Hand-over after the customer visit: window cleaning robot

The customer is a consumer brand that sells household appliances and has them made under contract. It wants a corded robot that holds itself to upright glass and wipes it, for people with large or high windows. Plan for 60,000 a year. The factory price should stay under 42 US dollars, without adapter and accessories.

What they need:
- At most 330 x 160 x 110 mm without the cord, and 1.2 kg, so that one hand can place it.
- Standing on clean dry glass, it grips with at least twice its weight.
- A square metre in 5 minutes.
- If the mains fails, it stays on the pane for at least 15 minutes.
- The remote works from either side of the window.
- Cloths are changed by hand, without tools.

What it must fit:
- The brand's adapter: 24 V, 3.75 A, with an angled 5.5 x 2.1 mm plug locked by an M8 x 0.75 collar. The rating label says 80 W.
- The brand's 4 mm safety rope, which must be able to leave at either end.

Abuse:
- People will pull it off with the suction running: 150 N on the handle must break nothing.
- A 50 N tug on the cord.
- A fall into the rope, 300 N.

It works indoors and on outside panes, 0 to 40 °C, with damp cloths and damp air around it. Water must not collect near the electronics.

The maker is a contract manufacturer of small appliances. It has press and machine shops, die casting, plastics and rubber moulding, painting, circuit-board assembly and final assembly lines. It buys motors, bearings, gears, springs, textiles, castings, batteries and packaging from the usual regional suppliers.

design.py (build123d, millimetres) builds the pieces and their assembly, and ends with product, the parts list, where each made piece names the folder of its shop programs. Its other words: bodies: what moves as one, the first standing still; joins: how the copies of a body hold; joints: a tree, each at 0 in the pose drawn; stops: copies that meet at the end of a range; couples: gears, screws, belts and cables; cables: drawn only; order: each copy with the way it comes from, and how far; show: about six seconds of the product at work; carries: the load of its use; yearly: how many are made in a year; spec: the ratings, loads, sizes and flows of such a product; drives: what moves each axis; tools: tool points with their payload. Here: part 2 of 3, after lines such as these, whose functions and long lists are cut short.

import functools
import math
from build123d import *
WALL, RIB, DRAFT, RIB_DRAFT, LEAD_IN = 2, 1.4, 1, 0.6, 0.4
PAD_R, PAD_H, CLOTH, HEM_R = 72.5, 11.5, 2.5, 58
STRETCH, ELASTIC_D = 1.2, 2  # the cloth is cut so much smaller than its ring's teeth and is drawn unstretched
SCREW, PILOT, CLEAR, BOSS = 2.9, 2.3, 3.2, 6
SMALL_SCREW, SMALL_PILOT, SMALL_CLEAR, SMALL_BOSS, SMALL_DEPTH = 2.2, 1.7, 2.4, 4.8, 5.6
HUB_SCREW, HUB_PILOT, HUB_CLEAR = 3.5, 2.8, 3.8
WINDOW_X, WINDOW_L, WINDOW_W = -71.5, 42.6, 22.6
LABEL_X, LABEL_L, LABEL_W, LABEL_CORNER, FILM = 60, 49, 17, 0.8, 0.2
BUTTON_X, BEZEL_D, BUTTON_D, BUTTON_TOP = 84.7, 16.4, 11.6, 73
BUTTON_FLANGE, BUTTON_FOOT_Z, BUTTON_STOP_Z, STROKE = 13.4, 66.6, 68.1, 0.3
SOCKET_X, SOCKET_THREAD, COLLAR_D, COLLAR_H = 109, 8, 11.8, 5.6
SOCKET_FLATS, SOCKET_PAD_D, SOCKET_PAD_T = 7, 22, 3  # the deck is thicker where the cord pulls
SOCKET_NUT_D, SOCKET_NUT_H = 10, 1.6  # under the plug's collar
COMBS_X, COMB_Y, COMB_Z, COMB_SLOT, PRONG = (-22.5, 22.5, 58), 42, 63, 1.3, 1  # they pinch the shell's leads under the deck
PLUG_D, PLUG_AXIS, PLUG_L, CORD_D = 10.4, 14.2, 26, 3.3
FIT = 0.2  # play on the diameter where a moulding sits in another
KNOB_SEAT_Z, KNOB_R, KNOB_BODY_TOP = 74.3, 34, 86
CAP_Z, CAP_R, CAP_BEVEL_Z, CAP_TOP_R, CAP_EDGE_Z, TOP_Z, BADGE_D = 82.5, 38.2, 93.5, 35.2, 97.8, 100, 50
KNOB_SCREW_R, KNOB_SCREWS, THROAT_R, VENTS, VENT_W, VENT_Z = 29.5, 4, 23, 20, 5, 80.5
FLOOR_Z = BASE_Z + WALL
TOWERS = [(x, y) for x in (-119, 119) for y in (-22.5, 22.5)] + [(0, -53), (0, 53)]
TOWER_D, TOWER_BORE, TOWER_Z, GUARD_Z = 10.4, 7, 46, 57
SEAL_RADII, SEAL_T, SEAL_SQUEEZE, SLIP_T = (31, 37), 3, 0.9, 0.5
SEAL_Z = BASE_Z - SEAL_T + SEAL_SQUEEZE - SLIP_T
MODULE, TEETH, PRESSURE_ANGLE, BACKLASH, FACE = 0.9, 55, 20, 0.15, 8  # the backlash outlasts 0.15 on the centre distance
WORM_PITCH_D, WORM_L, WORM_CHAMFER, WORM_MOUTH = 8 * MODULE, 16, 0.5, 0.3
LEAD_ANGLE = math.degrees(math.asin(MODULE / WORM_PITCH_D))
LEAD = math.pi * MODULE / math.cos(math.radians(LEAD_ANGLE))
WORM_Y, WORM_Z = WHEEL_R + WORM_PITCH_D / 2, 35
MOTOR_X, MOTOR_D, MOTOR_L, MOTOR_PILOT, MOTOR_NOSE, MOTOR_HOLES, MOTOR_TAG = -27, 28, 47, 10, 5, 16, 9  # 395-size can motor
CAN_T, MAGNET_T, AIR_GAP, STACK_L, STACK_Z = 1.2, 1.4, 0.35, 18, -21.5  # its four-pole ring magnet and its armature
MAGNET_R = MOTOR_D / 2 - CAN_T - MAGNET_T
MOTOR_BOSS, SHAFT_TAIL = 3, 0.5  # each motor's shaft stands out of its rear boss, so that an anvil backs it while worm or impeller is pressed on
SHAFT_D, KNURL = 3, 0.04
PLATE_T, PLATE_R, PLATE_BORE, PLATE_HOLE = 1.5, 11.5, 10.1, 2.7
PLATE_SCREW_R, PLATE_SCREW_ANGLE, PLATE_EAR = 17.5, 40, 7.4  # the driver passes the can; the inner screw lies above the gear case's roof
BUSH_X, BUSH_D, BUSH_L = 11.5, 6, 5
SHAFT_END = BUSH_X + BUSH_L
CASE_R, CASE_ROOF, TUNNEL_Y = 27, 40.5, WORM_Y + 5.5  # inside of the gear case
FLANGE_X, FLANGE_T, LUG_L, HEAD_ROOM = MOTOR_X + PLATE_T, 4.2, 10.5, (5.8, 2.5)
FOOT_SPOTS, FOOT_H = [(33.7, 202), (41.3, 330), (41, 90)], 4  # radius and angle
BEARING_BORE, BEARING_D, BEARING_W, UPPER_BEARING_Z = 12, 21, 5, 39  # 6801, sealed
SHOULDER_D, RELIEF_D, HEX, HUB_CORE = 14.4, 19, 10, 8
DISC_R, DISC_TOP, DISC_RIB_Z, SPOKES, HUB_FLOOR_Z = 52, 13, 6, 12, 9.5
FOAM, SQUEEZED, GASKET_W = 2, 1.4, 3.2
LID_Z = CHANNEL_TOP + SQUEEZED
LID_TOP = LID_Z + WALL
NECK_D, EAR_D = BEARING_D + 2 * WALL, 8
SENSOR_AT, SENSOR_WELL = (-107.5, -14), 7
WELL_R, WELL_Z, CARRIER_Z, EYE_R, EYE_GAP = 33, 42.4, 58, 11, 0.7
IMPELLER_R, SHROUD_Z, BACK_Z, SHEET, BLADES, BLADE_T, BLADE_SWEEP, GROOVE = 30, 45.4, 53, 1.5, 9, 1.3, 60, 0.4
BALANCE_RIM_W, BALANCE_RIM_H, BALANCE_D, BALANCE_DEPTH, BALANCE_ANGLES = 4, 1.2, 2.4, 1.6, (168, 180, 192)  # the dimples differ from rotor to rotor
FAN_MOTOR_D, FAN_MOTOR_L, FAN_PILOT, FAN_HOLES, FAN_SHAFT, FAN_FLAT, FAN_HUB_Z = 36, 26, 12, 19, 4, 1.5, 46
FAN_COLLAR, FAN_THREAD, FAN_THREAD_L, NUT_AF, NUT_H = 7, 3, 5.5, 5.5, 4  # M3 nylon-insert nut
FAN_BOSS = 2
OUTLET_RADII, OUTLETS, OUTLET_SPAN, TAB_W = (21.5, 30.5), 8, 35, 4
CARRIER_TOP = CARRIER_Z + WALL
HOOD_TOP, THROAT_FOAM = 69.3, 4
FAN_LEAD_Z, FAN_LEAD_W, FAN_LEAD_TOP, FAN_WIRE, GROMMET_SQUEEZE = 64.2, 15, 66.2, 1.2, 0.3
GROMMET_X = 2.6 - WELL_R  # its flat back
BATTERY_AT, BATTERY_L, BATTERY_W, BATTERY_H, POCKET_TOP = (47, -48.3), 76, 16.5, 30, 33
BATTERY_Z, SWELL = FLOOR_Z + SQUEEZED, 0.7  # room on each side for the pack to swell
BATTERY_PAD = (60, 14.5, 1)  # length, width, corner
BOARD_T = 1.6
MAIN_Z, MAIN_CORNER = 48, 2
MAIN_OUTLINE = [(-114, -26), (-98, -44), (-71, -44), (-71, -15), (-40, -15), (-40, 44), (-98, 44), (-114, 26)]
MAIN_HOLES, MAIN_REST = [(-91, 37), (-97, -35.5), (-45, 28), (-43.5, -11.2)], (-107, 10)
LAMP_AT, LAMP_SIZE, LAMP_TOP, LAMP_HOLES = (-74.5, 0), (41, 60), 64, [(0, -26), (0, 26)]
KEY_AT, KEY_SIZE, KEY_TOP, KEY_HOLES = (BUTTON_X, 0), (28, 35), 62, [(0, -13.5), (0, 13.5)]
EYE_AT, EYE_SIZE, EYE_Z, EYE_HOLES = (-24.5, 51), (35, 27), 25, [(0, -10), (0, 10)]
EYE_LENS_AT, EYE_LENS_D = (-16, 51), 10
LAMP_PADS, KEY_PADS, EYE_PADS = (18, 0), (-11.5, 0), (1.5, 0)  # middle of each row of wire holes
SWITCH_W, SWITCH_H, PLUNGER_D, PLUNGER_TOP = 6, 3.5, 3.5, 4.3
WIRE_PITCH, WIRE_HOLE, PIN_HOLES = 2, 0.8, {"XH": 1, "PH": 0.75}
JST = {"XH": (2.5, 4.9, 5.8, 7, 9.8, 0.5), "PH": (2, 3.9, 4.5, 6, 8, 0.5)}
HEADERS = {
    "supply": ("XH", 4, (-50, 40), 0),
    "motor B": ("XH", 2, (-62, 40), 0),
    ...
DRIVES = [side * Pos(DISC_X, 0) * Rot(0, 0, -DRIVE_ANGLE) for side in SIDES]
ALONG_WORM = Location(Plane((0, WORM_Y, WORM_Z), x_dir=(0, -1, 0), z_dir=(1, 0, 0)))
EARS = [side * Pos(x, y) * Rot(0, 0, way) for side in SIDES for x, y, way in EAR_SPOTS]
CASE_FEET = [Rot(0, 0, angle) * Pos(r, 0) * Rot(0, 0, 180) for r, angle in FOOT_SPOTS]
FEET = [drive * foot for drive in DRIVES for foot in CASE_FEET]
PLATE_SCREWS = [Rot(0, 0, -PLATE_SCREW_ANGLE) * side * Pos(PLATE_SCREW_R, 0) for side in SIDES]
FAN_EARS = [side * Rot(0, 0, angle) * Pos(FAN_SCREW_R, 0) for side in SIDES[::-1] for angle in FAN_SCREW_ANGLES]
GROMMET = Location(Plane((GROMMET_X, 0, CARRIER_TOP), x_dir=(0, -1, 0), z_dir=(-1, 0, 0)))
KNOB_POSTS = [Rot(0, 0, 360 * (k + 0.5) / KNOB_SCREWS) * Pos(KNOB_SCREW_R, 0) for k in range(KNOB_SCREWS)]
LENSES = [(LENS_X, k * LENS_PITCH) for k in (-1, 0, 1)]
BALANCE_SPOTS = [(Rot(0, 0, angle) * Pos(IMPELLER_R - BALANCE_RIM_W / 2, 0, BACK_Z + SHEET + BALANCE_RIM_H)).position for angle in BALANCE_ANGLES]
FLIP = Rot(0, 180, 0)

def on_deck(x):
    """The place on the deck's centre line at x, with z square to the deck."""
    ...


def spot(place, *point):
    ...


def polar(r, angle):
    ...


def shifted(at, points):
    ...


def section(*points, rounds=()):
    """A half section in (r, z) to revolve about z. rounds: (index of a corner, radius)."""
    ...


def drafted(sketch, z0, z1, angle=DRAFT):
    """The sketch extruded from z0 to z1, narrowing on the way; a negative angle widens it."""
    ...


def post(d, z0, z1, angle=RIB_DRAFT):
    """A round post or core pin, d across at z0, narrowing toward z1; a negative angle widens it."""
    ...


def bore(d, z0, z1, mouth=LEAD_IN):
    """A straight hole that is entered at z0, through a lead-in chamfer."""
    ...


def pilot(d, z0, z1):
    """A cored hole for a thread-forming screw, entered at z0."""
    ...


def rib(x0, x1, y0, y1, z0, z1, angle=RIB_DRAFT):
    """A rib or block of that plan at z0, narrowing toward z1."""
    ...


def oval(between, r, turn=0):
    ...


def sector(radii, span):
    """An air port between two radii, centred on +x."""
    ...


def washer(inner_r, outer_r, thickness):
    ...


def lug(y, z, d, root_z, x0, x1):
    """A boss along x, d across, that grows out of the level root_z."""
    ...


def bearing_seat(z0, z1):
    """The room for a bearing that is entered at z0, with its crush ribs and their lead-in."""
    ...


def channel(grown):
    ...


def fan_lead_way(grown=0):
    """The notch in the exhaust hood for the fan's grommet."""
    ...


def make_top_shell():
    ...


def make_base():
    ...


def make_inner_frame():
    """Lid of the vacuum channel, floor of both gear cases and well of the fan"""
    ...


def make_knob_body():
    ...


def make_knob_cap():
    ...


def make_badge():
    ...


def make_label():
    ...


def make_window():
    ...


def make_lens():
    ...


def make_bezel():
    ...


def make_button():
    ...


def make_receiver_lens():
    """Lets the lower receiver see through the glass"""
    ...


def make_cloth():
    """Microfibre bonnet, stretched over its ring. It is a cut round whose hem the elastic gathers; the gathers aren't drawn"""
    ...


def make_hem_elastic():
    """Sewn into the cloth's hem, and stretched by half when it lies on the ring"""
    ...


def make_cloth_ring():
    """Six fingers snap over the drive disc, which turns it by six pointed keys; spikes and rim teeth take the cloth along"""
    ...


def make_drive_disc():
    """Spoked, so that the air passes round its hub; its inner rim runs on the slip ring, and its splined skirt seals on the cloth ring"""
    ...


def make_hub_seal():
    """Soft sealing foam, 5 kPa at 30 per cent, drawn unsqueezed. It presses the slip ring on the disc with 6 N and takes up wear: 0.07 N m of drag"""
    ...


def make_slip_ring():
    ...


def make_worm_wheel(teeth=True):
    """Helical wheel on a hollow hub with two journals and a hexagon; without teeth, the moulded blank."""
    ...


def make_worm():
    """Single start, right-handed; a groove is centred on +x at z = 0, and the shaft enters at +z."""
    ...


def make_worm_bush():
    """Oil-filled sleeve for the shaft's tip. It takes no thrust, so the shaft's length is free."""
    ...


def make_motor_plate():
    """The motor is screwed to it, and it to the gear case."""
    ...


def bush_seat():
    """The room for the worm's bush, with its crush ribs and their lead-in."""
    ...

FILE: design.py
def case_cores():
    """What enters the gear case along the worm: the motor's nose and screw heads, the bush, and the plate's screws."""
    with BuildPart() as cores:
        add(bore(MOTOR_PILOT + 0.05, FLANGE_X, FLANGE_X + FLANGE_T + 1, 0.3))
        add(drafted(oval(MOTOR_HOLES, HEAD_ROOM[0] / 2), FLANGE_X, FLANGE_X + HEAD_ROOM[1]))
        add(post(BUSH_D + 1.4, FLANGE_X, BUSH_X))
        add(bush_seat())
        add(post(SHAFT_D + 1, SHAFT_END, SHAFT_END + 1.5))
        with Locations(*PLATE_SCREWS):
            add(pilot(PILOT, FLANGE_X, FLANGE_X + LUG_L - 1.7))
    return cores.part.moved(ALONG_WORM)


def before_flange():
    """The room of motor and plate, up to the gear case's flange."""
    with BuildPart() as room:
        with Locations((FLANGE_X, WORM_Y, WORM_Z)):
            Box(MOTOR_L, 2 * PLATE_SCREW_R - 1, 2 * PLATE_SCREW_R, align=(Align.MAX, Align.CENTER, Align.CENTER))
    return room.part


def make_gear_case():
    """A cap that shuts wheel and worm in with their grease, above the vacuum channel. It holds the motor, the worm's bush and the upper bearing."""
    top, bearing_top, back = CASE_ROOF + WALL, UPPER_BEARING_Z + BEARING_W, FLANGE_X + FLANGE_T
    outer, inner = (spot(ALONG_WORM * place) for place in PLATE_SCREWS)
    with BuildPart() as case:
        add(post(2 * (CASE_R + WALL), LID_TOP, top, DRAFT))
        add(rib(FLANGE_X - 1, BUSH_X + WALL, inner.Y - BOSS / 2 - 0.4, TUNNEL_Y + WALL, LID_TOP, top, DRAFT))
        add(rib(FLANGE_X - 1, back, WORM_Y, WORM_Y + MOTOR_HOLES / 2 + HEAD_ROOM[0] / 2 + WALL, LID_TOP, top, DRAFT))
        add(lug(WORM_Y, WORM_Z, BUSH_D + 2 * WALL, LID_TOP, BUSH_X, SHAFT_END + 3.3))
        # Bosses for the plate's screws: one stands on the roof, one hangs under two gussets
        add(lug(inner.Y, inner.Z, BOSS, top, FLANGE_X - 1, FLANGE_X + LUG_L))
        add(lug(outer.Y, outer.Z, BOSS, LID_TOP, FLANGE_X - 1, FLANGE_X + LUG_L))
        add(rib(FLANGE_X - 1, FLANGE_X + WALL, outer.Y - BOSS / 2, outer.Y + BOSS / 2, LID_TOP, WORM_Z, DRAFT))
        add(rib(FLANGE_X, FLANGE_X + LUG_L - 1, outer.Y - BOSS / 2 + 0.5, outer.Y - BOSS / 2 + 0.5 + WALL, LID_TOP, WORM_Z, DRAFT))
        for foot, (r, angle) in zip(CASE_FEET, FOOT_SPOTS):
            with BuildSketch(Plane.XY.offset(LID_TOP)):
                with Locations(foot):
                    Circle(EAR_D / 2)
                    Rectangle(r - CASE_R + 1, EAR_D, align=(Align.MIN, Align.CENTER))
            extrude(amount=WALL)
            with Locations(foot):
                add(post(BOSS + 0.4, LID_TOP, LID_TOP + FOOT_H))
                add(rib(CLEAR / 2 + 0.5, r - CASE_R, -RIB / 2, RIB / 2, LID_TOP, LID_TOP + FOOT_H - 0.3))
                add(bore(CLEAR, LID_TOP + FOOT_H, LID_TOP, 0.3), mode=Mode.SUBTRACT)
        add(post(2 * CASE_R, LID_TOP, CASE_ROOF, DRAFT), mode=Mode.SUBTRACT)
        add(rib(back, BUSH_X, inner.Y, TUNNEL_Y, LID_TOP, CASE_ROOF, DRAFT), mode=Mode.SUBTRACT)
        add(rib(BUSH_X + WALL, SHAFT_END + 1.3, WORM_Y - BUSH_D / 2, WORM_Y + BUSH_D / 2, LID_TOP, WORM_Z - BUSH_D / 2 - WALL, DRAFT), mode=Mode.SUBTRACT)
        # Seat of the upper bearing
        add(post(NECK_D, CASE_ROOF, UPPER_BEARING_Z, DRAFT))
        add(post(NECK_D + 1, top, bearing_top + 2.6, 25))
        add(bearing_seat(UPPER_BEARING_Z, bearing_top), mode=Mode.SUBTRACT)
        add(post(RELIEF_D, bearing_top, bearing_top + 0.8), mode=Mode.SUBTRACT)
        add(before_flange(), mode=Mode.SUBTRACT)
        add(case_cores(), mode=Mode.SUBTRACT)
    return case.part


# ---------------------------------------------------------------- fan
def blades(thickness):
    """Backward-curved blades for a fan that turns anticlockwise seen from above."""
    r0, r1 = EYE_R + 1.5, IMPELLER_R - 1.4
    with BuildSketch() as blade:
        SlotArc(Edge.make_three_point_arc(polar(r0, 0), polar((r0 + r1) / 2, -0.58 * BLADE_SWEEP), polar(r1, -BLADE_SWEEP)), thickness)
    return blade.sketch


def make_impeller(balanced=True):
    """Its rim is stock for balancing: with the shroud welded on, it is spun on its motor and drilled through the carrier's outlets to grade G6.3."""
    top = BACK_Z + SHEET
    rim_r, rim_top = IMPELLER_R - BALANCE_RIM_W, top + BALANCE_RIM_H
    with BuildPart() as impeller:
        revolve(section((0, FAN_HUB_Z), (3.2, FAN_HUB_Z), (3.8, FAN_HUB_Z + 1), (4, BACK_Z), (IMPELLER_R, BACK_Z), (IMPELLER_R - 0.05, rim_top), (rim_r, rim_top), (rim_r - 2, top), (0, top), rounds=[(3, 1.5)]), Axis.Z)
        with PolarLocations(0, BLADES):
            add(drafted(blades(BLADE_T), BACK_Z, SHROUD_Z + SHEET - GROOVE, RIB_DRAFT))
        with BuildSketch(Plane.XY.offset(FAN_HUB_Z)):  # D-shaped bore
            Circle(FAN_SHAFT / 2)
            with Locations((FAN_FLAT + FAN_SHAFT / 2, 0)):
                Rectangle(FAN_SHAFT, FAN_SHAFT, mode=Mode.SUBTRACT)
        extrude(amount=top - FAN_HUB_Z, mode=Mode.SUBTRACT)
        add(post(FAN_SHAFT + 2 * LEAD_IN, top, top - 0.6, 45), mode=Mode.SUBTRACT)
        if balanced:
            with BuildPart(mode=Mode.PRIVATE) as dimple:
                revolve(section((0, -BALANCE_DEPTH), (BALANCE_D / 2, 0.3 * BALANCE_D - BALANCE_DEPTH), (BALANCE_D / 2, 0), (0, 0)), Axis.Z)
            with Locations(*BALANCE_SPOTS):
                add(dimple.part, mode=Mode.SUBTRACT)
    return impeller.part


def make_impeller_shroud():
    top, neck_z = SHROUD_Z + SHEET, WELL_Z + 0.5
    with BuildPart() as shroud:
        revolve(section((EYE_R, neck_z), (EYE_R + SHEET - 0.1, neck_z), (EYE_R + SHEET, SHROUD_Z), (IMPELLER_R, SHROUD_Z), (IMPELLER_R, top), (EYE_R - 0.1, top)), Axis.Z)
        with PolarLocations(0, BLADES):  # grooves that locate the blades for welding
            add(drafted(blades(BLADE_T), top - GROOVE, top, -DRAFT), mode=Mode.SUBTRACT)
    return shroud.part


def fan_flange():
    with BuildSketch() as plan:
        Circle(WELL_R + 3)
        with Locations(*FAN_EARS):
            with Locations((-2.5, 0)):
                SlotCenterToCenter(5, EAR_D)
            Circle(CLEAR / 2, mode=Mode.SUBTRACT)
    return plan.sketch


def make_fan_carrier():
    def spigot(z, step):
        return section((WELL_R - 1.8, z), (WELL_R - 0.1, z), (WELL_R - 0.15, z + 0.7 * step), (WELL_R - 0.5, z + step), (WELL_R - 1.7, z + step))

    with BuildPart() as tab:
        revolve(spigot(CARRIER_Z, -2.8), Axis.Z)
        add(rib(IMPELLER_R, WELL_R + 1, -TAB_W / 2, TAB_W / 2, CARRIER_Z, BACK_Z, DRAFT), mode=Mode.INTERSECT)
    with BuildPart() as carrier:
        with BuildSketch(Plane.XY.offset(CARRIER_Z)):
            add(fan_flange())
            Circle((FAN_PILOT + FIT) / 2, mode=Mode.SUBTRACT)
            with GridLocations(0, FAN_HOLES, 1, 2):
                Circle(CLEAR / 2, mode=Mode.SUBTRACT)
            with PolarLocations(0, OUTLETS, 180 / OUTLETS):
                add(sector(OUTLET_RADII, OUTLET_SPAN), mode=Mode.SUBTRACT)
        extrude(amount=WALL)
        with PolarLocations(0, OUTLETS):  # a tab under each spoke centres it in the well; between them the air rises past the impeller's rim
            add(tab.part)
        revolve(spigot(CARRIER_TOP, 1.5), Axis.Z)  # centres the hood
        r = FAN_MOTOR_D / 2 + FIT
        revolve(section((r, CARRIER_TOP), (r + 1.8, CARRIER_TOP), (r + 1.7, CARRIER_TOP + 2), (r + LEAD_IN, CARRIER_TOP + 2)), Axis.Z)
    return carrier.part


def make_exhaust_hood():
    """Leads the air past the fan motor into the knob; its gasket and grommet keep it out of the shell."""
    ceiling = HOOD_TOP - WALL + FIT
    with BuildPart() as hood:
        with BuildSketch(Plane.XY.offset(CARRIER_TOP)):
            add(fan_flange())
            Circle(WELL_R + 1, mode=Mode.SUBTRACT)
        extrude(amount=WALL)
        outside = [(WELL_R + WALL, CARRIER_TOP), (WELL_R + WALL - 0.15, HOOD_TOP), (THROAT_R - 0.1, HOOD_TOP)]
        inside = [(THROAT_R, ceiling), (WELL_R - 0.1, ceiling), (WELL_R + 0.05, CARRIER_TOP)]
        revolve(section(*outside, *inside, rounds=[(1, 1.5)]), Axis.Z)
        add(fan_lead_way(), mode=Mode.SUBTRACT)
    return hood.part


def make_lead_grommet():
    """Fills the hood's notch round the fan's five wires, drawn unsqueezed; its flange bears inside the hood, and its foot against the carrier's spigot. The wires lie along z."""
    flange_y, spigot_top = FAN_LEAD_W / 2 + 1.2, CARRIER_TOP + SHEET
    with BuildPart(mode=Mode.PRIVATE) as in_hood:
        add(fan_lead_way(GROMMET_SQUEEZE))
        add(washer(WELL_R - 0.1, WELL_R + 3, HOOD_TOP), mode=Mode.INTERSECT)
        add(rib(-WELL_R - 1, GROMMET_X, -flange_y, flange_y, spigot_top, HOOD_TOP - WALL + FIT, DRAFT) & post(2 * WELL_R, CARRIER_TOP, HOOD_TOP))
    with BuildPart() as grommet:
        add(in_hood.part.moved(GROMMET.inverse()))
        with Locations((0, FAN_LEAD_Z - CARRIER_TOP)):
            with GridLocations(JST["XH"][0], 0, HEADERS["fan"][1], 1):
                Hole(FAN_WIRE / 2, 2 * FAN_LEAD_W)
    return grommet.part


# ---------------------------------------------------------------- foam, drawn unsqueezed
def make_channel_gasket():
    with BuildPart() as gasket:
        with BuildSketch():
            add(channel(GASKET_W / 2))
            add(channel(-GASKET_W / 2), mode=Mode.SUBTRACT)
        extrude(amount=FOAM)
    return gasket.part


def make_fan_gasket():
    return washer(WELL_R, WELL_R + GASKET_W, FOAM)


def make_throat_gasket():
    return washer(THROAT_R, THROAT_R + GASKET_W, THROAT_FOAM)


def make_sensor_gasket():
    return washer(SENSOR_WELL / 2, SENSOR_WELL / 2 + GASKET_W, FOAM)


def make_battery_pad():
    with BuildPart() as pad:
        with BuildSketch():
            RectangleRounded(*BATTERY_PAD)
        extrude(amount=FOAM)
    return pad.part


# ---------------------------------------------------------------- bare boards
def make_main_board():
    with BuildPart() as board:
        with BuildSketch() as plan:
            Polygon(*MAIN_OUTLINE, align=None)
            fillet(plan.vertices(), MAIN_CORNER)
            with Locations(*MAIN_HOLES):
                Circle(SMALL_CLEAR / 2, mode=Mode.SUBTRACT)
            for series, pins, at, turn in HEADERS.values():
                with Locations(Pos(*at) * Rot(0, 0, turn)):
                    with GridLocations(JST[series][0], 0, pins, 1):
                        Circle(PIN_HOLES[series] / 2, mode=Mode.SUBTRACT)
        extrude(amount=BOARD_T)
    return board.part


def small_board(size, holes, pads, wires):
    with BuildPart() as board:
        with BuildSketch():
            RectangleRounded(*size, MAIN_CORNER)
            with Locations(*holes):
                Circle(SMALL_CLEAR / 2, mode=Mode.SUBTRACT)
            with Locations(pads):
                with GridLocations(0, WIRE_PITCH, 1, wires):
                    Circle(WIRE_HOLE / 2, mode=Mode.SUBTRACT)
        extrude(amount=BOARD_T)
    return board.part


def make_indicator_board():
    return small_board(LAMP_SIZE, LAMP_HOLES, LAMP_PADS, HEADERS["lamps"][1])


def make_button_board():
    return small_board(KEY_SIZE, KEY_HOLES, KEY_PADS, HEADERS["button"][1])


def make_receiver_board():
    return small_board(EYE_SIZE, EYE_HOLES, EYE_PADS, HEADERS["receiver"][1])


# ---------------------------------------------------------------- bought parts
def make_screw(d, length, head_d, head_h, tapping=True):
    """Pan head with a cross recess."""
    tip_r, tip_l = (0.1 * d, 0.8 * d) if tapping else (0.38 * d, 0.12 * d)
    with BuildPart() as screw:
        revolve(section((0, -length), (tip_r, -length), (d / 2, tip_l - length), (d / 2, 0), (head_d / 2, 0), (head_d / 2, head_h / 2), (0.3 * head_d, head_h), (0, head_h)), Axis.Z)
        with BuildSketch(Plane.XY.offset(head_h)):
            Rectangle(0.5 * head_d, 0.12 * head_d)
            Rectangle(0.12 * head_d, 0.5 * head_d)
        extrude(amount=-0.6 * head_h, mode=Mode.SUBTRACT)
    return screw.part


def make_bearing_ring(inner):
    return washer(BEARING_BORE / 2, 7.45, BEARING_W) if inner else washer(7.7, BEARING_D / 2, BEARING_W)


def make_drive_motor():
    """Can, ring magnet and end bell; the face is at z = 0. The ball bearing in its nose takes the worm's thrust both ways."""
    r, pilot, bush = MOTOR_D / 2, MOTOR_PILOT / 2, SHAFT_D / 2 + 0.02
    can_r, back, front = r - CAN_T, STACK_Z - STACK_L / 2 - 1, STACK_Z + STACK_L / 2 + 1
    with BuildPart() as motor:
        outside = [(bush, MOTOR_NOSE), (pilot - LEAD_IN, MOTOR_NOSE), (pilot, MOTOR_NOSE - LEAD_IN), (pilot, 0), (r, 0), (r, -MOTOR_L), (pilot, -MOTOR_L), (pilot, -MOTOR_L - MOTOR_BOSS), (bush, -MOTOR_L - MOTOR_BOSS)]
        inside = [(bush, 3 - MOTOR_L), (can_r, 3 - MOTOR_L), (can_r, back), (MAGNET_R, back), (MAGNET_R, front), (can_r, front), (can_r, -4.5), (bush, -4.5)]
        revolve(section(*outside, *inside, rounds=[(4, 1)]), Axis.Z)
        with GridLocations(MOTOR_HOLES, 0, 2, 1):
            Cylinder(1.25, 4, align=(Align.CENTER, Align.CENTER, Align.MAX), mode=Mode.SUBTRACT)
        with Locations((0, MOTOR_TAG, -MOTOR_L - 2.5), (0, -MOTOR_TAG, -MOTOR_L - 2.5)):
            Box(2.8, 0.5, 5)
    return motor.part


def make_drive_rotor():
    """Armature and long shaft, knurled under the worm."""
    r, tip, tail = SHAFT_D / 2, SHAFT_END - MOTOR_X, -MOTOR_L - MOTOR_BOSS - SHAFT_TAIL
    stack = [(MAGNET_R - AIR_GAP, STACK_Z + s * STACK_L / 2) for s in (-1, 1)]
    knurl_from, knurl_to = -MOTOR_X - WORM_L / 2 + 1, -MOTOR_X + WORM_L / 2 - 4
    with BuildPart() as rotor:
        armature = [(0, tail), (r, tail), (r, 4 - MOTOR_L), (3.5, 4 - MOTOR_L), (3.5, 10 - MOTOR_L), (9, 12 - MOTOR_L), *stack, (9, -8), (3, -6), (3, -4.6), (r, -4.6)]
        shaft = [(r, knurl_from), (r + KNURL / 2, knurl_from), (r + KNURL / 2, knurl_to), (r - 0.02, knurl_to + 0.5), (r - 0.02, tip - 0.3), (r - 0.3, tip), (0, tip)]
        revolve(section(*armature, *shaft), Axis.Z)
    return rotor.part


def make_fan_motor():
    """Case, stator and built-in driver; the face is at z = 0 and the shaft points down."""
    r, pilot, bush = FAN_MOTOR_D / 2, FAN_PILOT / 2, FAN_SHAFT / 2 + 0.05
    with BuildPart() as motor:
        outside = [(bush, -2.5), (pilot - LEAD_IN, -2.5), (pilot, LEAD_IN - 2.5), (pilot, 0), (r, 0), (r, FAN_MOTOR_L), (pilot, FAN_MOTOR_L), (pilot, FAN_MOTOR_L + FAN_BOSS), (bush, FAN_MOTOR_L + FAN_BOSS)]
        inside = [(bush, FAN_MOTOR_L - 4), (8.4, FAN_MOTOR_L - 4), (8.4, 6), (bush, 6)]
        revolve(section(*outside, *inside, rounds=[(4, 0.5), (5, 1.5)]), Axis.Z)
        with GridLocations(0, FAN_HOLES, 1, 2):
            Cylinder(1.5, 5, align=(Align.CENTER, Align.CENTER, Align.MIN), mode=Mode.SUBTRACT)
        with Locations((-r + 1, 0, FAN_LEAD_Z - CARRIER_TOP)):  # lead outlet
            Box(6, 12, 2)
    return motor.part


def make_fan_rotor():
    """The shaft has a collar, a flat and a thread for the impeller."""
    r, collar_z, hub_z = FAN_SHAFT / 2 + 0.02, BACK_Z + SHEET - CARRIER_TOP, FAN_HUB_Z - CARRIER_TOP
    tail = FAN_MOTOR_L + FAN_BOSS + SHAFT_TAIL
    with BuildPart() as rotor:
        end = [(0, hub_z - FAN_THREAD_L), (FAN_THREAD / 2 - 0.3, hub_z - FAN_THREAD_L), (FAN_THREAD / 2, hub_z - FAN_THREAD_L + 0.3), (FAN_THREAD / 2, hub_z + 1), (r, hub_z + 1.6)]
        collar = [(r, collar_z), (FAN_COLLAR / 2, collar_z), (FAN_COLLAR / 2, collar_z + 2.5), (r, collar_z + 2.5)]
        revolve(section(*end, *collar, (r, 6.1), (8, 6.1), (8, FAN_MOTOR_L - 4.1), (r, FAN_MOTOR_L - 4.1), (r, tail), (0, tail)), Axis.Z)
        with Locations((FAN_FLAT + 0.02, 0, collar_z)):
            Box(FAN_SHAFT, 2 * FAN_SHAFT, collar_z - hub_z, align=(Align.MIN, Align.CENTER, Align.MAX), mode=Mode.SUBTRACT)
    return rotor.part


def make_impeller_nut():
    with BuildPart() as nut:
        with BuildSketch():
            RegularPolygon(NUT_AF / 2, 6, major_radius=False)
        extrude(amount=0.6 * NUT_H)
        Cylinder(NUT_AF / 2 - 0.2, NUT_H, align=(Align.CENTER, Align.CENTER, Align.MIN))
        Hole(FAN_THREAD / 2)
    return nut.part


def make_battery():
    with BuildPart() as battery:
        Box(BATTERY_L, BATTERY_W, BATTERY_H, align=(Align.CENTER, Align.CENTER, Align.MIN))
        fillet(battery.edges(), 1.5)
    return battery.part


def make_socket():
    """Rear-mounting socket for a 5.5 x 2.1 barrel plug, M8 x 0.75. It goes in from inside with its lead already on; two flats keep it from turning with the plug's collar."""
    r, flange = SOCKET_THREAD / 2, -SOCKET_PAD_T
    with BuildPart() as socket:
        revolve(section((0, 2), (1, 2), (1, -5), (2.8, -5), (2.8, 4.6), (r - 0.3, 4.6), (r, 4.3), (r, flange), (6, flange), (6, flange - 1.5), (r, flange - 1.5), (r, -9), (0, -9)), Axis.Z)
        with BuildSketch(Plane.XY.offset(flange)):
            Circle(r + 0.5)
            Rectangle(2 * SOCKET_THREAD, SOCKET_FLATS, mode=Mode.SUBTRACT)
        extrude(amount=SOCKET_THREAD, mode=Mode.SUBTRACT)
        with Locations((-2, 0, -10.5), (2, 0, -10.5)):
            Box(0.5, 2.4, 3)
    return socket.part


def make_socket_nut():
    with BuildPart() as nut:
        add(washer(SOCKET_THREAD / 2, SOCKET_NUT_D / 2, SOCKET_NUT_H))
        with Locations((0, 0, SOCKET_NUT_H)):
            Box(1.2, 2 * SOCKET_NUT_D, 1.2, mode=Mode.SUBTRACT)
    return nut.part


def make_plug():
    """Angled plug with its barrel and ribbed strain relief."""
    r = PLUG_D / 2
    with BuildPart() as plug:
        with BuildLine() as path:
            Polyline((0, 0, COLLAR_H), (0, 0, PLUG_AXIS), (9, 0, PLUG_AXIS))
        with BuildSketch(Plane.XY.offset(COLLAR_H)):
            Circle(r)
        sweep(path=path.line, transition=Transition.RIGHT)
        grip = [(0, 8), (r - 0.1, 8), (r + 0.4, 10), (r + 0.4, 14.5), (r - 0.4, 16.5), (r - 0.6, 18.5), (3.7, 19)]
        ribs = [(3.6, 20.8), (2.8, 20.8), (2.8, 21.8), (3.5, 21.8), (3.5, 23), (2.7, 23), (2.7, 24), (3.3, 24), (3.2, PLUG_L), (0, PLUG_L)]
        revolve(section(*grip, *ribs).moved(Pos(0, 0, PLUG_AXIS) * Rot(0, 90, 0)), Axis((0, 0, PLUG_AXIS), (1, 0, 0)))
        revolve(section((0, COLLAR_H), (2.75, COLLAR_H), (2.75, -4.6), (1.05, -4.6), (1.05, 3), (0, 3)), Axis.Z)
    return plug.part


def make_plug_collar():
    r, skirt_r, skirt_z = COLLAR_D / 2, (SOCKET_NUT_D + FIT) / 2, SOCKET_NUT_H
    with BuildPart() as collar:
        revolve(section((skirt_r, 0.2), (r, 0.2), (r, COLLAR_H - 0.3), (r - 0.3, COLLAR_H), (2.8, COLLAR_H), (2.8, 4.8), (SOCKET_THREAD / 2, 4.8), (SOCKET_THREAD / 2, skirt_z), (skirt_r, skirt_z)), Axis.Z)
    return collar.part


def make_switch():
    with BuildPart() as switch:
        Box(SWITCH_W, SWITCH_W, SWITCH_H, align=(Align.CENTER, Align.CENTER, Align.MIN))
        revolve(section((0, 1.5 - STROKE), (2.3, 1.5 - STROKE), (2.3, 2.5), (PLUNGER_D / 2 + 0.05, 2.5), (PLUNGER_D / 2 + 0.05, SWITCH_H), (0, SWITCH_H)), Axis.Z, mode=Mode.SUBTRACT)
        with Locations((0, 0, 0.15)):
            with GridLocations(7.4, 4.5, 2, 2):
                Box(1.6, 0.7, 0.3)
    return switch.part


def make_switch_plunger():
    with BuildPart() as plunger:
        revolve(section((0, 1.5), (2.2, 1.5), (2.2, 2.5), (PLUNGER_D / 2, 2.5), (PLUNGER_D / 2, PLUNGER_TOP), (0, PLUNGER_TOP)), Axis.Z)
    return plunger.part


def make_header(series, pins):
    """Shrouded header, keyed by a slot in one wall; the pin row lies on x."""
    pitch, over, width, height, _, row = JST[series]
    length = (pins - 1) * pitch + over
    with BuildPart() as header:
        with Locations((0, -row)):
            Box(length, width, height, align=(Align.CENTER, Align.CENTER, Align.MIN))
        with BuildSketch(Plane.XY.offset(2)):
            with Locations((0, -row)):
                Rectangle(length - 1.4, width - 1.4)
            with Locations((0, width / 2 - row)):
                Rectangle(1.4, 2)
        extrude(amount=height, mode=Mode.SUBTRACT)
    return header.part


def make_lead_plug(series, pins):
    pitch, over, width, height, mated, row = JST[series]
    length = (pins - 1) * pitch + over
    with BuildPart() as plug:
        with BuildSketch(Plane.XY.offset(2)):
            with Locations((0, -row)):
                Rectangle(length - 1.36, width - 1.36)
            with Locations((0, width / 2 - row - 0.6)):
                Rectangle(1.2, 1)
        extrude(amount=mated - 2)
        with Locations((0, -row, mated - 0.4)):
            Box(length, width - 1.4, 0.8)
    return plug.part


def header_place(name):
    (x, y), turn = HEADERS[name][2:]
    return Pos(x, y, MAIN_Z + BOARD_T) * Rot(0, 0, turn)


if __name__ == "__main__":
    screw_2_2, screw_2_9, screw_2_9_long = make_screw(SMALL_SCREW, 6.5, 4.2, 1.8), make_screw(SCREW, 9.5, 5.5, 2.4), make_screw(SCREW, 13, 5.5, 2.4)
    knob_screw, hub_screw = make_screw(SCREW, 22, 5.5, 2.4), make_screw(HUB_SCREW, 13, 6.6, 2.9)
    screw_m2_5, screw_m3 = make_screw(2.5, 4, 5, 2.1, False), make_screw(3, 6, 5.6, 2.4, False)
    cloth, ring, disc, seal, wheel, worm = make_cloth(), make_cloth_ring(), make_drive_disc(), make_hub_seal(), make_worm_wheel(), make_worm()
    motor, rotor, plate, bush, case = make_drive_motor(), make_drive_rotor(), make_motor_plate(), make_worm_bush(), make_gear_case()
    inner_ring, outer_ring, lens, battery_pad = make_bearing_ring(True), make_bearing_ring(False), make_lens(), make_battery_pad()
    slip_ring, elastic = make_slip_ring(), make_hem_elastic()
    headers = {kind[:2]: make_header(*kind[:2]) for kind in HEADERS.values()}
    plugs = {kind[:2]: make_lead_plug(*kind[:2]) for kind in HEADERS.values()}
    hubs = [drive * Rot(0, 0, 90) for drive in DRIVES]
    faces = [drive * ALONG_WORM * Pos(0, 0, MOTOR_X) for drive in DRIVES]
    bearings = [drive * Pos(0, 0, z) for drive in DRIVES for z in (FLOOR_Z, UPPER_BEARING_Z)]
    assembly = Compound(children=[
        Location() * make_base(),  # Base-1
        Location() * make_top_shell(),  # Top shell-1
        Location() * make_inner_frame(),  # Inner frame-1
        Location() * make_knob_body(),  # Knob body-1
        Location() * make_knob_cap(),  # Knob cap-1
        Pos(0, 0, TOP_Z - FILM) * make_badge(),  # Badge-1
        on_deck(LABEL_X) * make_label(),  # Label-1
        Pos(WINDOW_X, 0) * make_window(),  # Window-1
        *[Pos(*at) * lens for at in LENSES],  # Indicator lens
        Pos(BUTTON_X, 0) * make_bezel(),  # Bezel-1
        Pos(BUTTON_X, 0) * make_button(),  # Button-1
        Pos(*EYE_LENS_AT) * make_receiver_lens(),  # Receiver lens-1
        *[hub * cloth for hub in hubs],  # Cloth
        *[hub * Pos(0, 0, PAD_H - CLOTH + ELASTIC_D / 2) * elastic for hub in hubs],  # Hem elastic
        *[hub * ring for hub in hubs],  # Cloth ring
        *[hub * disc for hub in hubs],  # Drive disc
        *[drive * Pos(0, 0, SEAL_Z + SLIP_T) * seal for drive in DRIVES],  # Hub seal
        *[drive * Pos(0, 0, SEAL_Z) * slip_ring for drive in DRIVES],  # Slip ring
        *[drive * case for drive in DRIVES],  # Gear case
        *[hub * wheel for hub in hubs],  # Worm wheel
        *[drive * ALONG_WORM * Rot(180, 0, 0) * worm for drive in DRIVES],  # Worm
        *[drive * ALONG_WORM * Pos(0, 0, BUSH_X) * bush for drive in DRIVES],  # Worm bush
        *[face * plate for face in faces],  # Motor plate
        *[face * motor for face in faces],  # Drive motor
        *[face * rotor for face in faces],  # Drive rotor
        *[place * inner_ring for place in bearings],  # Bearing inner ring
        *[place * outer_ring for place in bearings],  # Bearing outer ring
        Pos(0, 0, LID_Z - FOAM) * make_channel_gasket(),  # Channel gasket-1
        Pos(0, 0, CARRIER_Z - FOAM) * make_fan_gasket(),  # Fan gasket-1
        Pos(0, 0, HOOD_TOP) * make_throat_gasket(),  # Throat gasket-1
        Pos(*SENSOR_AT, MAIN_Z - SQUEEZED) * make_sensor_gasket(),  # Sensor gasket-1
        Location() * make_impeller(),  # Impeller-1
        Location() * make_impeller_shroud(),  # Impeller shroud-1
        Location() * make_fan_carrier(),  # Fan carrier-1
        Location() * make_exhaust_hood(),  # Exhaust hood-1
        GROMMET * make_lead_grommet(),  # Lead grommet-1
        Pos(0, 0, CARRIER_TOP) * make_fan_motor(),  # Fan motor-1
        Pos(0, 0, CARRIER_TOP) * make_fan_rotor(),  # Fan rotor-1
        Pos(0, 0, FAN_HUB_Z) * FLIP * make_impeller_nut(),  # Impeller nut-1
        Pos(*BATTERY_AT, BATTERY_Z) * make_battery(),  # Battery-1
        *[Pos(*BATTERY_AT, z) * battery_pad for z in (FLOOR_Z, BATTERY_Z + BATTERY_H)],  # Battery pad
        Pos(0, 0, MAIN_Z) * make_main_board(),  # Main board-1
        Pos(*LAMP_AT, LAMP_TOP - BOARD_T) * make_indicator_board(),  # Indicator board-1
        Pos(*KEY_AT, KEY_TOP - BOARD_T) * make_button_board(),  # Button board-1
        Pos(*EYE_AT, EYE_Z + BOARD_T) * FLIP * make_receiver_board(),  # Receiver board-1
        Pos(*KEY_AT, KEY_TOP) * make_switch(),  # Switch-1
        Pos(*KEY_AT, KEY_TOP) * make_switch_plunger(),  # Switch plunger-1
        on_deck(SOCKET_X) * make_socket(),  # Power socket-1
        on_deck(SOCKET_X) * make_socket_nut(),  # Socket nut-1
        on_deck(SOCKET_X) * make_plug(),  # Power plug-1
        on_deck(SOCKET_X) * make_plug_collar(),  # Plug collar-1
        header_place("supply") * headers["XH", 4],  # Supply header-1
        header_place("supply") * plugs["XH", 4],  # Supply plug-1
        header_place("battery") * headers["XH", 3],  # Battery header-1
        header_place("battery") * plugs["XH", 3],  # Battery plug-1
        header_place("fan") * headers["XH", 5],  # Fan header-1
        header_place("fan") * plugs["XH", 5],  # Fan plug-1
        *[header_place(name) * headers["XH", 2] for name in ("motor A", "motor B")],  # Motor header
        *[header_place(name) * plugs["XH", 2] for name in ("motor A", "motor B")],  # Motor plug
        header_place("lamps") * headers["PH", 6],  # Indicator header-1
        header_place("lamps") * plugs["PH", 6],  # Indicator plug-1
        header_place("button") * headers["PH", 2],  # Button header-1
        header_place("button") * plugs["PH", 2],  # Button plug-1
        header_place("receiver") * headers["PH", 4],  # Receiver header-1
        header_place("receiver") * plugs["PH", 4],  # Receiver plug-1
        *[Pos(x, y, TOWER_Z - WALL) * FLIP * screw_2_9 for x, y in TOWERS],  # Shell screw
        *[place * Pos(0, 0, LID_TOP + FOOT_H) * screw_2_9_long for place in EARS + FEET],  # Frame screw
        *[face * place * FLIP * screw_2_9 for face in faces for place in PLATE_SCREWS],  # Plate screw
        *[place * Pos(0, 0, CARRIER_TOP + WALL) * screw_2_9_long for place in FAN_EARS],  # Carrier screw
        *[place * Pos(0, 0, KNOB_SEAT_Z - WALL) * FLIP * knob_screw for place in KNOB_POSTS],  # Knob screw
        *[hub * Pos(0, 0, HUB_FLOOR_Z) * FLIP * hub_screw for hub in hubs],  # Disc screw
        *[face * Pos(s * MOTOR_HOLES / 2, 0, PLATE_T) * screw_m2_5 for face in faces for s in (-1, 1)],  # Drive motor screw
        *[Pos(0, s * FAN_HOLES / 2, CARRIER_Z) * FLIP * screw_m3 for s in (-1, 1)],  # Fan motor screw
        *[Pos(x, y, MAIN_Z + BOARD_T) * screw_2_2 for x, y in MAIN_HOLES],  # Board screw

        *[Pos(x, y, EYE_Z + BOARD_T) * screw_2_2 for x, y in shifted(EYE_AT, EYE_HOLES)],  # Board screw
        *[Pos(x, y, LAMP_TOP - BOARD_T) * FLIP * screw_2_2 for x, y in shifted(LAMP_AT, LAMP_HOLES)],  # Board screw
        *[Pos(x, y, KEY_TOP - BOARD_T) * FLIP * screw_2_2 for x, y in shifted(KEY_AT, KEY_HOLES)],  # Board screw
    ])


# ---------------------------------------------------------------- product
WHITE, BLACK = "#f4f4f4 plastic", "black plastic"
DRIVE_MOTOR = "brushed DC motor, 395 size, four-pole bonded neodymium ring magnet, 24 V 10 W, 3600 rpm, long knurled through shaft, located both ways by a 693 ball bearing in its nose"
FAN_MOTOR = "brushless fan motor 24 V 50 W, 26000 rpm (23500 rpm at 12.5 V), with built-in speed-controlled driver, through shaft and two ball bearings"
DC_PLUG = "angled locking DC plug 5.5 x 2.1 on its 24 V lead"
TACT_SWITCH = "tactile push switch 6 x 6 x 4.3, 2.5 N, 24 V 50 mA"
MADE = {
    "Base": ("ABS", BLACK), "Top shell": ("ABS", WHITE), "Inner frame": ("ABS", "dark grey plastic"),
    "Knob body": ("ABS", "#222222 plastic"), "Knob cap": ("ABS", WHITE), "Badge": ("PET", BLACK), "Label": ("PET", BLACK),
    "Window": ("PC", BLACK), "Indicator lens": ("PC", "#555555 plastic"), "Bezel": ("ABS", BLACK), "Button": ("ABS", WHITE), "Receiver lens": ("PC", "#401018 plastic"),
    "Cloth": ("fabric", "#8a8a8a fabric"), "Cloth ring": ("PP", "light grey plastic"), "Drive disc": ("ABS", BLACK), "Hub seal": ("foam", "black rubber"), "Slip ring": ("PET", "#d8d8d0 plastic"),
    "Gear case": ("PBT-GF30", "#c8c4b8 plastic"), "Worm wheel": ("acetal (POM)", "#eeeadc plastic"), "Worm": ("brass C360", "brass"), "Worm bush": ("sintered bronze", "bronze"), "Motor plate": ("galvanised steel DX51D", "zinc steel"),
    "Impeller": ("PA6-GF30", "#b8b0a0 plastic"), "Impeller shroud": ("PA6-GF30", "#b8b0a0 plastic"), "Fan carrier": ("PA6-GF30", BLACK), "Exhaust hood": ("ABS", "grey plastic"), "Lead grommet": ("rubber EPDM", "black rubber"),
    "Channel gasket": ("foam", "black rubber"), "Fan gasket": ("foam", "black rubber"), "Throat gasket": ("foam", "black rubber"), "Sensor gasket": ("foam", "black rubber"), "Battery pad": ("foam", "black rubber"),
    "Main board": ("FR4", "green plastic"), "Indicator board": ("FR4", "green plastic"), "Button board": ("FR4", "green plastic"), "Receiver board": ("FR4", "green plastic"),
}
CONNECTORS = {"Supply": "supply", "Battery": "battery", "Fan": "fan", "Motor": "motor A", "Indicator": "lamps", "Button": "button", "Receiver": "receiver"}


def thread(male, d, pitch, start, end):
    return {"male": male, "d": d, "pitch": pitch, "from": list(start), "to": list(end)}


def unit(name, material, finish, grams, *threads):
    return {"bought": name, "material": material, "finish": finish, "grams": grams, **({"threads": list(threads)} if threads else {})}


pieces = {name: {"folder": name.lower().replace(" ", "_"), "material": material, "finish": finish} for name, (material, finish) in MADE.items()}
pieces |= {
    "Drive motor": unit(DRIVE_MOTOR, "steel", "zinc steel", 60, *[thread(False, 2.5, 0.45, (s * MOTOR_HOLES / 2, 0, 0), (s * MOTOR_HOLES / 2, 0, -4)) for s in (-1, 1)]),
    "Drive rotor": unit(DRIVE_MOTOR, "steel", "steel", 50),
    "Fan motor": unit(FAN_MOTOR, "aluminium", "aluminium", 75, *[thread(False, 3, 0.5, (0, s * FAN_HOLES / 2, 0), (0, s * FAN_HOLES / 2, 5)) for s in (-1, 1)]),
    "Fan rotor": unit(FAN_MOTOR, "steel", "steel", 25, thread(True, FAN_THREAD, 0.5, (0, 0, FAN_HUB_Z - CARRIER_TOP + 1), (0, 0, FAN_HUB_Z - CARRIER_TOP - FAN_THREAD_L))),
    "Hem elastic": unit("braided elastic cord 2 mm, 240 long, joined to a loop", "rubber", "#8a8a8a fabric", 0.8),
    "Battery": unit("lithium polymer battery pack 4S 14.8 V 750 mAh 5C with protection and cell-balancing board and thermistor", "plastic", "blue plastic", 82),
    "Power socket": unit("locking DC panel socket 5.5 x 2.1, rear mounting, 24 V 5 A, with soldered and sleeved lead", "brass", "nickel", 4, thread(True, SOCKET_THREAD, 0.75, (0, 0, -SOCKET_PAD_T), (0, 0, 4.6))),
    "Socket nut": unit("slotted round panel nut M8 x 0.75", "brass", "nickel", 0.4, thread(False, SOCKET_THREAD, 0.75, (0, 0, 0), (0, 0, SOCKET_NUT_H))),
    "Power plug": unit(DC_PLUG, "PVC", "#2e2e2e plastic", 6),
    "Plug collar": unit(DC_PLUG, "brass", "#a0a0a0 paint", 3, thread(False, SOCKET_THREAD, 0.75, (0, 0, SOCKET_NUT_H), (0, 0, 4.8))),
    "Switch": unit(TACT_SWITCH, "plastic", "steel", 0.2),
    "Switch plunger": unit(TACT_SWITCH, "plastic", BLACK, 0.05),
    "Bearing inner ring": {"bought": "BEARING 6801"}, "Bearing outer ring": {"bought": "BEARING 6801"},
    "Shell screw": {"bought": "TAPPING 2.9x9.5"}, "Frame screw": {"bought": "TAPPING 2.9x13"}, "Plate screw": {"bought": "TAPPING 2.9x9.5"}, "Carrier screw": {"bought": "TAPPING 2.9x13"}, "Knob screw": {"bought": "TAPPING 2.9x22"},
    "Disc screw": {"bought": "TAPPING 3.5x13"}, "Board screw": {"bought": "TAPPING 2.2x6.5"}, "Impeller nut": {"bought": "ISO10511 M3"},
    "Drive motor screw": {"bought": "ISO7045 M2.5x4"}, "Fan motor screw": {"bought": "ISO7045 M3x6"},  # these two come coated with threadlocker, which isn't drawn
}
for name, key in CONNECTORS.items():
    series, pins = HEADERS[key][:2]
    pieces[f"{name} header"] = unit(f"JST {series} connector header, {pins} pins", "PA6", "#f0ead8 plastic", 0.15 * pins)
    pieces[f"{name} plug"] = unit(f"JST {series} connector plug with crimped leads, {pins} pins", "PA6", "#f0ead8 plastic", 0.1 * pins)


# Harness. It runs over the inner frame, outside the vacuum channel; the shell's leads are pinched in its combs.
# Each of the shell's three leads has a loop of 45 over the main board, too short to reach a tower or the seam; the loops aren't drawn
RUN_Z, ARC_Z, WIRE = 53, 64.6, 1.3
LANES = [COMB_Y + s * (COMB_SLOT + PRONG) / 2 for s in (-1, 1)]


def lead(d, colour, *corners):
    """A wire along straight runs whose corners are rounded."""
    points = [Vector(corner) for corner in corners]
    runs = [b - a for a, b in zip(points, points[1:])]
    through = [(points[0], runs[0])]
    for corner, before, after in zip(points[1:], runs, runs[1:]):
        reach = 3.8 * d * math.tan(math.radians(before.get_angle(after)) / 2)
        through += [(corner - before.normalized() * reach, before), (corner + after.normalized() * reach, after)]
    through.append((points[-1], runs[-1]))
    apart = [step for k, step in enumerate(through) if k in (0, len(through) - 1) or min((step[0] - through[k - 1][0]).length, (step[0] - points[-1]).length) > 1]
    return {"d": d, "finish": f"{colour} plastic", "through": [["body", list(at), list(way.normalized())] for at, way in apart]}


def pin(name, k):
    """Where lead k leaves its plug on the main board."""
    series, count = HEADERS[name][:2]
    pitch, _, _, _, mated, row = JST[series]
    return spot(header_place(name), (k - (count - 1) / 2) * pitch, -row, mated)


def down_to(name, k, z):
    end = pin(name, k)
    return [(end.X, end.Y, z), end]


def wire_hole(at, pads, count, k, z):
    return at[0] + pads[0], at[1] + pads[1] + (k - (count - 1) / 2) * WIRE_PITCH, z


def over_motor(side, lane, z, *stations):
    return [spot(DRIVES[side], x, WORM_Y + lane, z) for x in stations]


def from_motor(side, k, z):
    """From the upper or the lower tag of a drive motor up to height z."""
    x, drive = MOTOR_X - MOTOR_L - 4.2, DRIVES[side]
    if k == 0:
        return [spot(drive, x, WORM_Y, WORM_Z + MOTOR_TAG + 0.25), spot(drive, x, WORM_Y, z)]
    return [spot(drive, x, WORM_Y - 1.4, WORM_Z - MOTOR_TAG), spot(drive, x, WORM_Y - 8, WORM_Z - MOTOR_TAG), spot(drive, x, WORM_Y - 8, z)]


# The cord goes on for 4 m to the adapter; only its first length is drawn
cables = [lead(CORD_D, "#222222", spot(on_deck(SOCKET_X), PLUG_L, 0, PLUG_AXIS), spot(on_deck(SOCKET_X), PLUG_L + 90, 0, PLUG_AXIS + 3))]
for k, colour in enumerate(("red", "red", "black", "black")):
    tag = spot(on_deck(SOCKET_X), 2 if k < 2 else -2, 1.2, -10.1 - 1.3 * (k % 2))
    z = ARC_Z + WIRE * (3 - k)
    cables.append(lead(WIRE, colour, tag, tag + (0, 15 - WIRE * k, 0), (92, LANES[0] - 8, z - 5), (72, LANES[0], z), (-35, LANES[0], z), *down_to("supply", k, z)))
for k, colour in enumerate(("red", "black")):
    y, z = 47 - 1.4 * k, RUN_Z + 2
    cables.append(lead(WIRE, colour, *from_motor(1, k, z), (-1, y - 3.5, z), (-46, y, z), (-46, y, ARC_Z + 0.5), *down_to("motor B", k, ARC_Z + 0.5)))
    lane = 1.4 - 2.8 * k
    cables.append(lead(WIRE, colour, *from_motor(0, k, RUN_Z), *over_motor(0, lane, RUN_Z, -58, -34), *over_motor(0, lane, ARC_Z, -34), *down_to("motor A", 1 - k, ARC_Z)))
for k, colour in enumerate(("white", "black")):
    hole, low, z = wire_hole(KEY_AT, KEY_PADS, 2, k, KEY_TOP - BOARD_T), RUN_Z + 1.4 * k, ARC_Z + WIRE * (3 - k)
    cables.append(lead(WIRE, colour, hole, (*hole[:2], low), (84, 22, low), (82, LANES[1], low + 8), (68, LANES[1], z), (-60, LANES[1], z), *down_to("button", k, z)))
for k, colour in enumerate(("red", "yellow", "black")):
    outlet, z = (BATTERY_AT[0] - BATTERY_L / 2 + 3, BATTERY_AT[1] + 7 - 1.5 * k, BATTERY_Z + BATTERY_H), RUN_Z + 2.5
    lane = 1.5 * k - 3
    cables.append(lead(WIRE, colour, outlet, (*outlet[:2], z), *over_motor(0, lane, z, -60, -42), *over_motor(0, lane, ARC_Z + 2.5, -42), *down_to("battery", k, ARC_Z + 2.5)))
for k, colour in enumerate(("red", "yellow", "white", "black")):
    hole, y, z = wire_hole(EYE_AT, (-EYE_PADS[0], 0), 4, k, EYE_Z + BOARD_T), 46.4, RUN_Z - 6.5 + 1.2 * k
    cables.append(lead(1, colour, hole, (*hole[:2], z), (-66 - 1.2 * k, y, z), (-66 - 1.2 * k, y, ARC_Z - 2), *down_to("receiver", k, ARC_Z - 2)))
for k, colour in enumerate(("red", "black", "blue", "yellow", "white")):
    cables.append(lead(FAN_WIRE, colour, (-FAN_MOTOR_D / 2 - 2, pin("fan", k).Y, FAN_LEAD_Z), *down_to("fan", k, FAN_LEAD_Z)))
for k, colour in enumerate(("red", "black", "yellow", "green", "blue", "white")):
    hole = wire_hole(LAMP_AT, LAMP_PADS, 6, k, LAMP_TOP - BOARD_T)
    cables.append(lead(1, colour, hole, (*hole[:2], 57), (-96, hole[1], 57), *down_to("lamps", k, 65.5)))


def copies(name, *numbers):
    return [f"{name}-{n}" for n in numbers]


def put(what, way=None, travel=30, **more):
    return {"put": [what] if isinstance(what, str) else what, **({"from": list(way), "travel": travel} if way else {}), **more}


UP, DOWN = (0, 0, 1), (0, 0, -1)
WORM_WAYS = [list(spot(drive, 1, 0, 0) - drive.position) for drive in DRIVES]
SOCKET_WAY = spot(on_deck(SOCKET_X), 0, 0, 1) - on_deck(SOCKET_X).position
HEADER_COPIES = [f"{name} header-1" for name in CONNECTORS] + ["Motor header-2"]
PLUG_COPIES = [name.replace("header", "plug") for name in HEADER_COPIES]
SHELL_PLUGS = ["Supply plug-1", "Indicator plug-1", "Button plug-1"]
RATIO = TEETH

bodies = {"body": ["Base-1"], "fan": ["Fan rotor-1", "Impeller-1", "Impeller shroud-1", "Impeller nut-1"], "button": ["Button-1", "Switch plunger-1"]}
joints = [
    {"name": "fan", "type": "hinge", "on": "body", "moves": "fan", "at": [0, 0, CARRIER_TOP], "axis": UP},
    {"name": "button", "type": "slide", "on": "body", "moves": "button", "at": [BUTTON_X, 0, BUTTON_TOP], "axis": DOWN, "range": [0, STROKE], "holds_by": ["Switch-1", "Switch plunger-1"]},
]
# At 26000 rpm the impeller takes about 40 W and draws 5 litres a second at 3100 Pa; 0.6 of them cool the drive motors, and the air's way costs 300 Pa. Held at 2800 Pa, the pads press with 61 N.
# Standing, they grip with 2.5 times the weight; in a step the gripping pad alone has 1.25 times, so the controller keeps the body within 30 degrees of level,
# turns the wiping pad so that its reaction lifts the body, and steers against creep; the cloths must not be wet.
# On the battery it stands still and the fan turns at 23300 rpm: 2250 Pa at the pads, 49 N, twice the weight, 38 W for 17 minutes.
drives = [{"joint": "fan", "by": ["Fan motor-1", "Fan rotor-1"], "rated": 0.015, "peak": 0.025, "speed": 26000 * 6, "brake": False}]
couples = []
joins = [
    ["Badge-1", "Knob cap-1", "glue"], ["Label-1", "Top shell-1", "glue"], ["Impeller-1", "Fan rotor-1", "press"], ["Impeller shroud-1", "Impeller-1", "weld"],
    ["Channel gasket-1", "Inner frame-1", "glue"], ["Sensor gasket-1", "Inner frame-1", "glue"], ["Throat gasket-1", "Exhaust hood-1", "glue"],
    ["Battery pad-1", "Base-1", "glue"], ["Battery pad-2", "Battery-1", "glue"], ["Switch-1", "Button board-1", "solder"],
    *[[header, "Main board-1", "solder"] for header in HEADER_COPIES],
    *[[plug, header, "press"] for plug, header in zip(PLUG_COPIES, HEADER_COPIES)],  # they hold by their contacts and a friction latch
]
drive_groups, pad_groups = [], []
for n, (side, drive, way) in enumerate(zip("AB", DRIVES, WORM_WAYS), 1):
    lower, upper = 2 * n - 1, 2 * n
    bodies[f"disc {side}"] = [f"{name}-{n}" for name in ("Worm wheel", "Drive disc", "Disc screw", "Cloth ring", "Cloth", "Hem elastic")] + copies("Bearing inner ring", lower, upper)
    bodies[f"worm {side}"] = [f"Drive rotor-{n}", f"Worm-{n}"]
    joints += [
        {"name": f"disc {side}", "type": "hinge", "on": "body", "moves": f"disc {side}", "at": list(spot(drive, 0, 0, FLOOR_Z)), "axis": UP},
        {"name": f"worm {side}", "type": "hinge", "on": "body", "moves": f"worm {side}", "at": list(spot(drive, 0, WORM_Y, WORM_Z)), "axis": way},
    ]
    couples.append({"follows": f"worm {side}", "drive": f"disc {side}", "ratio": RATIO, "between": [f"Worm-{n}", f"Worm wheel-{n}"]})
    # Greased (friction 0.08), the 7.2 degree worm gives 59 per cent: 1.05 N m from the motor's rated 33 mN m at 2750 rpm, and 1.17 N m at the limit of 0.6 A.
    # Wiping takes 0.86 N m on the glass and 0.09 in seal and bearings; swinging the body takes 0.35 at most, as the wiping pad's reaction lifts it. The motor loses 3 W in the mean and runs about 30 K warm.
    # A tooth bears 19 MPa in wiping and 23 MPa at the limit, if it bears alone.
    drives.append({"joint": f"disc {side}", "by": [f"Drive motor-{n}", f"Drive rotor-{n}"], "rated": 1.05, "peak": 1.17, "speed": 300, "brake": False})
    joins += [
        [f"Worm-{n}", f"Drive rotor-{n}", "press"], [f"Worm bush-{n}", f"Gear case-{n}", "press"], [f"Hub seal-{n}", "Base-1", "glue"], [f"Slip ring-{n}", f"Hub seal-{n}", "glue"],
        [f"Drive disc-{n}", f"Worm wheel-{n}", "press"], [f"Cloth ring-{n}", f"Drive disc-{n}", "snap"], [f"Hem elastic-{n}", f"Cloth-{n}", "sew"],
        [f"Cloth-{n}", f"Cloth ring-{n}", "press"],  # it is stretched over the ring's teeth, and its elastic hem keeps it there
        [f"Bearing outer ring-{lower}", "Inner frame-1", "press"], [f"Bearing outer ring-{upper}", f"Gear case-{n}", "press"],
        *[[ring_copy, f"Worm wheel-{n}", "press"] for ring_copy in copies("Bearing inner ring", lower, upper)],
    ]
    back = -Vector(way)
    drive_groups += [
        {"group": f"motor {side}", "steps": [put([f"Drive motor-{n}", f"Drive rotor-{n}"]), put(f"Motor plate-{n}", way, 50), put(copies("Drive motor screw", lower, upper), way, 50), put(f"Worm-{n}", way, 30)]},
        {"group": f"spindle {side}", "steps": [put(f"Worm wheel-{n}"), *[put([f"Bearing inner ring-{k}", f"Bearing outer ring-{k}"], end, 20) for k, end in ((lower, DOWN), (upper, UP))]]},
        # The case lies on its roof; worm and wheel get 2 g of PTFE-filled synthetic grease, NLGI 2, before the wheel is turned into mesh.
        {"group": f"drive {side}", "steps": [
            put(f"Gear case-{n}"), put(f"Worm bush-{n}", back, 50), put(f"@motor {side}", back, 50), put(copies("Plate screw", lower, upper), back, 65),
            put(f"@spindle {side}", DOWN, 30, lead=TEETH * LEAD / math.tan(math.radians(LEAD_ANGLE)), at=list(drive.position))]},
    ]
    pad_groups.append({"group": f"pad {side}", "steps": [put(f"Cloth ring-{n}"), put(f"Cloth-{n}", in_place="opened"), put(f"Hem elastic-{n}", in_place="opened")]})  # the hem is stretched open

order = [
    put("Base-1"),
    put(copies("Hub seal", 1, 2), DOWN), put(copies("Slip ring", 1, 2), DOWN),
    put("Receiver lens-1", UP), put("Receiver board-1", UP), put(copies("Board screw", 5, 6), UP),
    {"group": "frame", "steps": [put("Inner frame-1"), put("Channel gasket-1", DOWN)]},
    put("@frame", UP, 45), put(copies("Frame screw", *range(1, len(EARS) + 1)), UP, 45),
    *drive_groups, put("@drive A", UP, 50), put("@drive B", UP, 50), put(copies("Frame screw", *range(len(EARS) + 1, len(EARS + FEET) + 1)), UP, 45),
    {"group": "impeller", "steps": [put("Impeller-1"), put("Impeller shroud-1", DOWN, 15)]},
    {"group": "fan unit", "steps": [put("Fan carrier-1"), put(["Fan motor-1", "Fan rotor-1"], UP), put(copies("Fan motor screw", 1, 2), DOWN), put("@impeller", DOWN), put("Impeller nut-1", DOWN), put("Fan gasket-1", DOWN)]},
    put("@fan unit", UP),  # it is balanced before it goes in
    put("Lead grommet-1", UP), put("Exhaust hood-1", UP, 35), put(copies("Carrier screw", 1, 2, 3, 4), UP, 45),
    put(["Throat gasket-1", "Sensor gasket-1"], UP),
    {"group": "main board", "steps": [put("Main board-1"), put(HEADER_COPIES, UP, 15)]},
    put("@main board", UP, 45), put(copies("Board screw", 1, 2, 3, 4), UP),
    put("Battery pad-1", UP, 45), put("Battery-1", UP, 45), put("Battery pad-2", UP),
    put([plug for plug in PLUG_COPIES if plug not in SHELL_PLUGS], UP, 15),
    {"group": "button board", "steps": [put("Button board-1"), put(["Switch-1", "Switch plunger-1"], UP, 10)]},
    {"group": "shell", "steps": [
        put("Top shell-1"), put("Knob body-1", UP), put("Knob cap-1", UP), put(copies("Knob screw", 1, 2, 3, 4), DOWN, 75),
        put(["Window-1", "Bezel-1", *copies("Indicator lens", 1, 2, 3)], DOWN, 50), put("Button-1", DOWN, 50),
        put("Indicator board-1", DOWN, 45), put("@button board", DOWN, 45), put(copies("Board screw", 7, 8, 9, 10), DOWN, 45),
        put("Power socket-1", -SOCKET_WAY, 55), put("Socket nut-1", SOCKET_WAY, 15)]},
    put(SHELL_PLUGS, UP, 15),  # one arm holds the shell 60 above its seat, the other plugs in its leads
    put("@shell", UP, 70), put(copies("Shell screw", *range(1, len(TOWERS) + 1)), DOWN, 45),
    put(copies("Drive disc", 1, 2), DOWN), put(copies("Disc screw", 1, 2), DOWN),
    *pad_groups, put("@pad A", DOWN), put("@pad B", DOWN),
    put(["Badge-1", "Label-1"], UP), put(["Power plug-1", "Plug collar-1"], SOCKET_WAY),
]
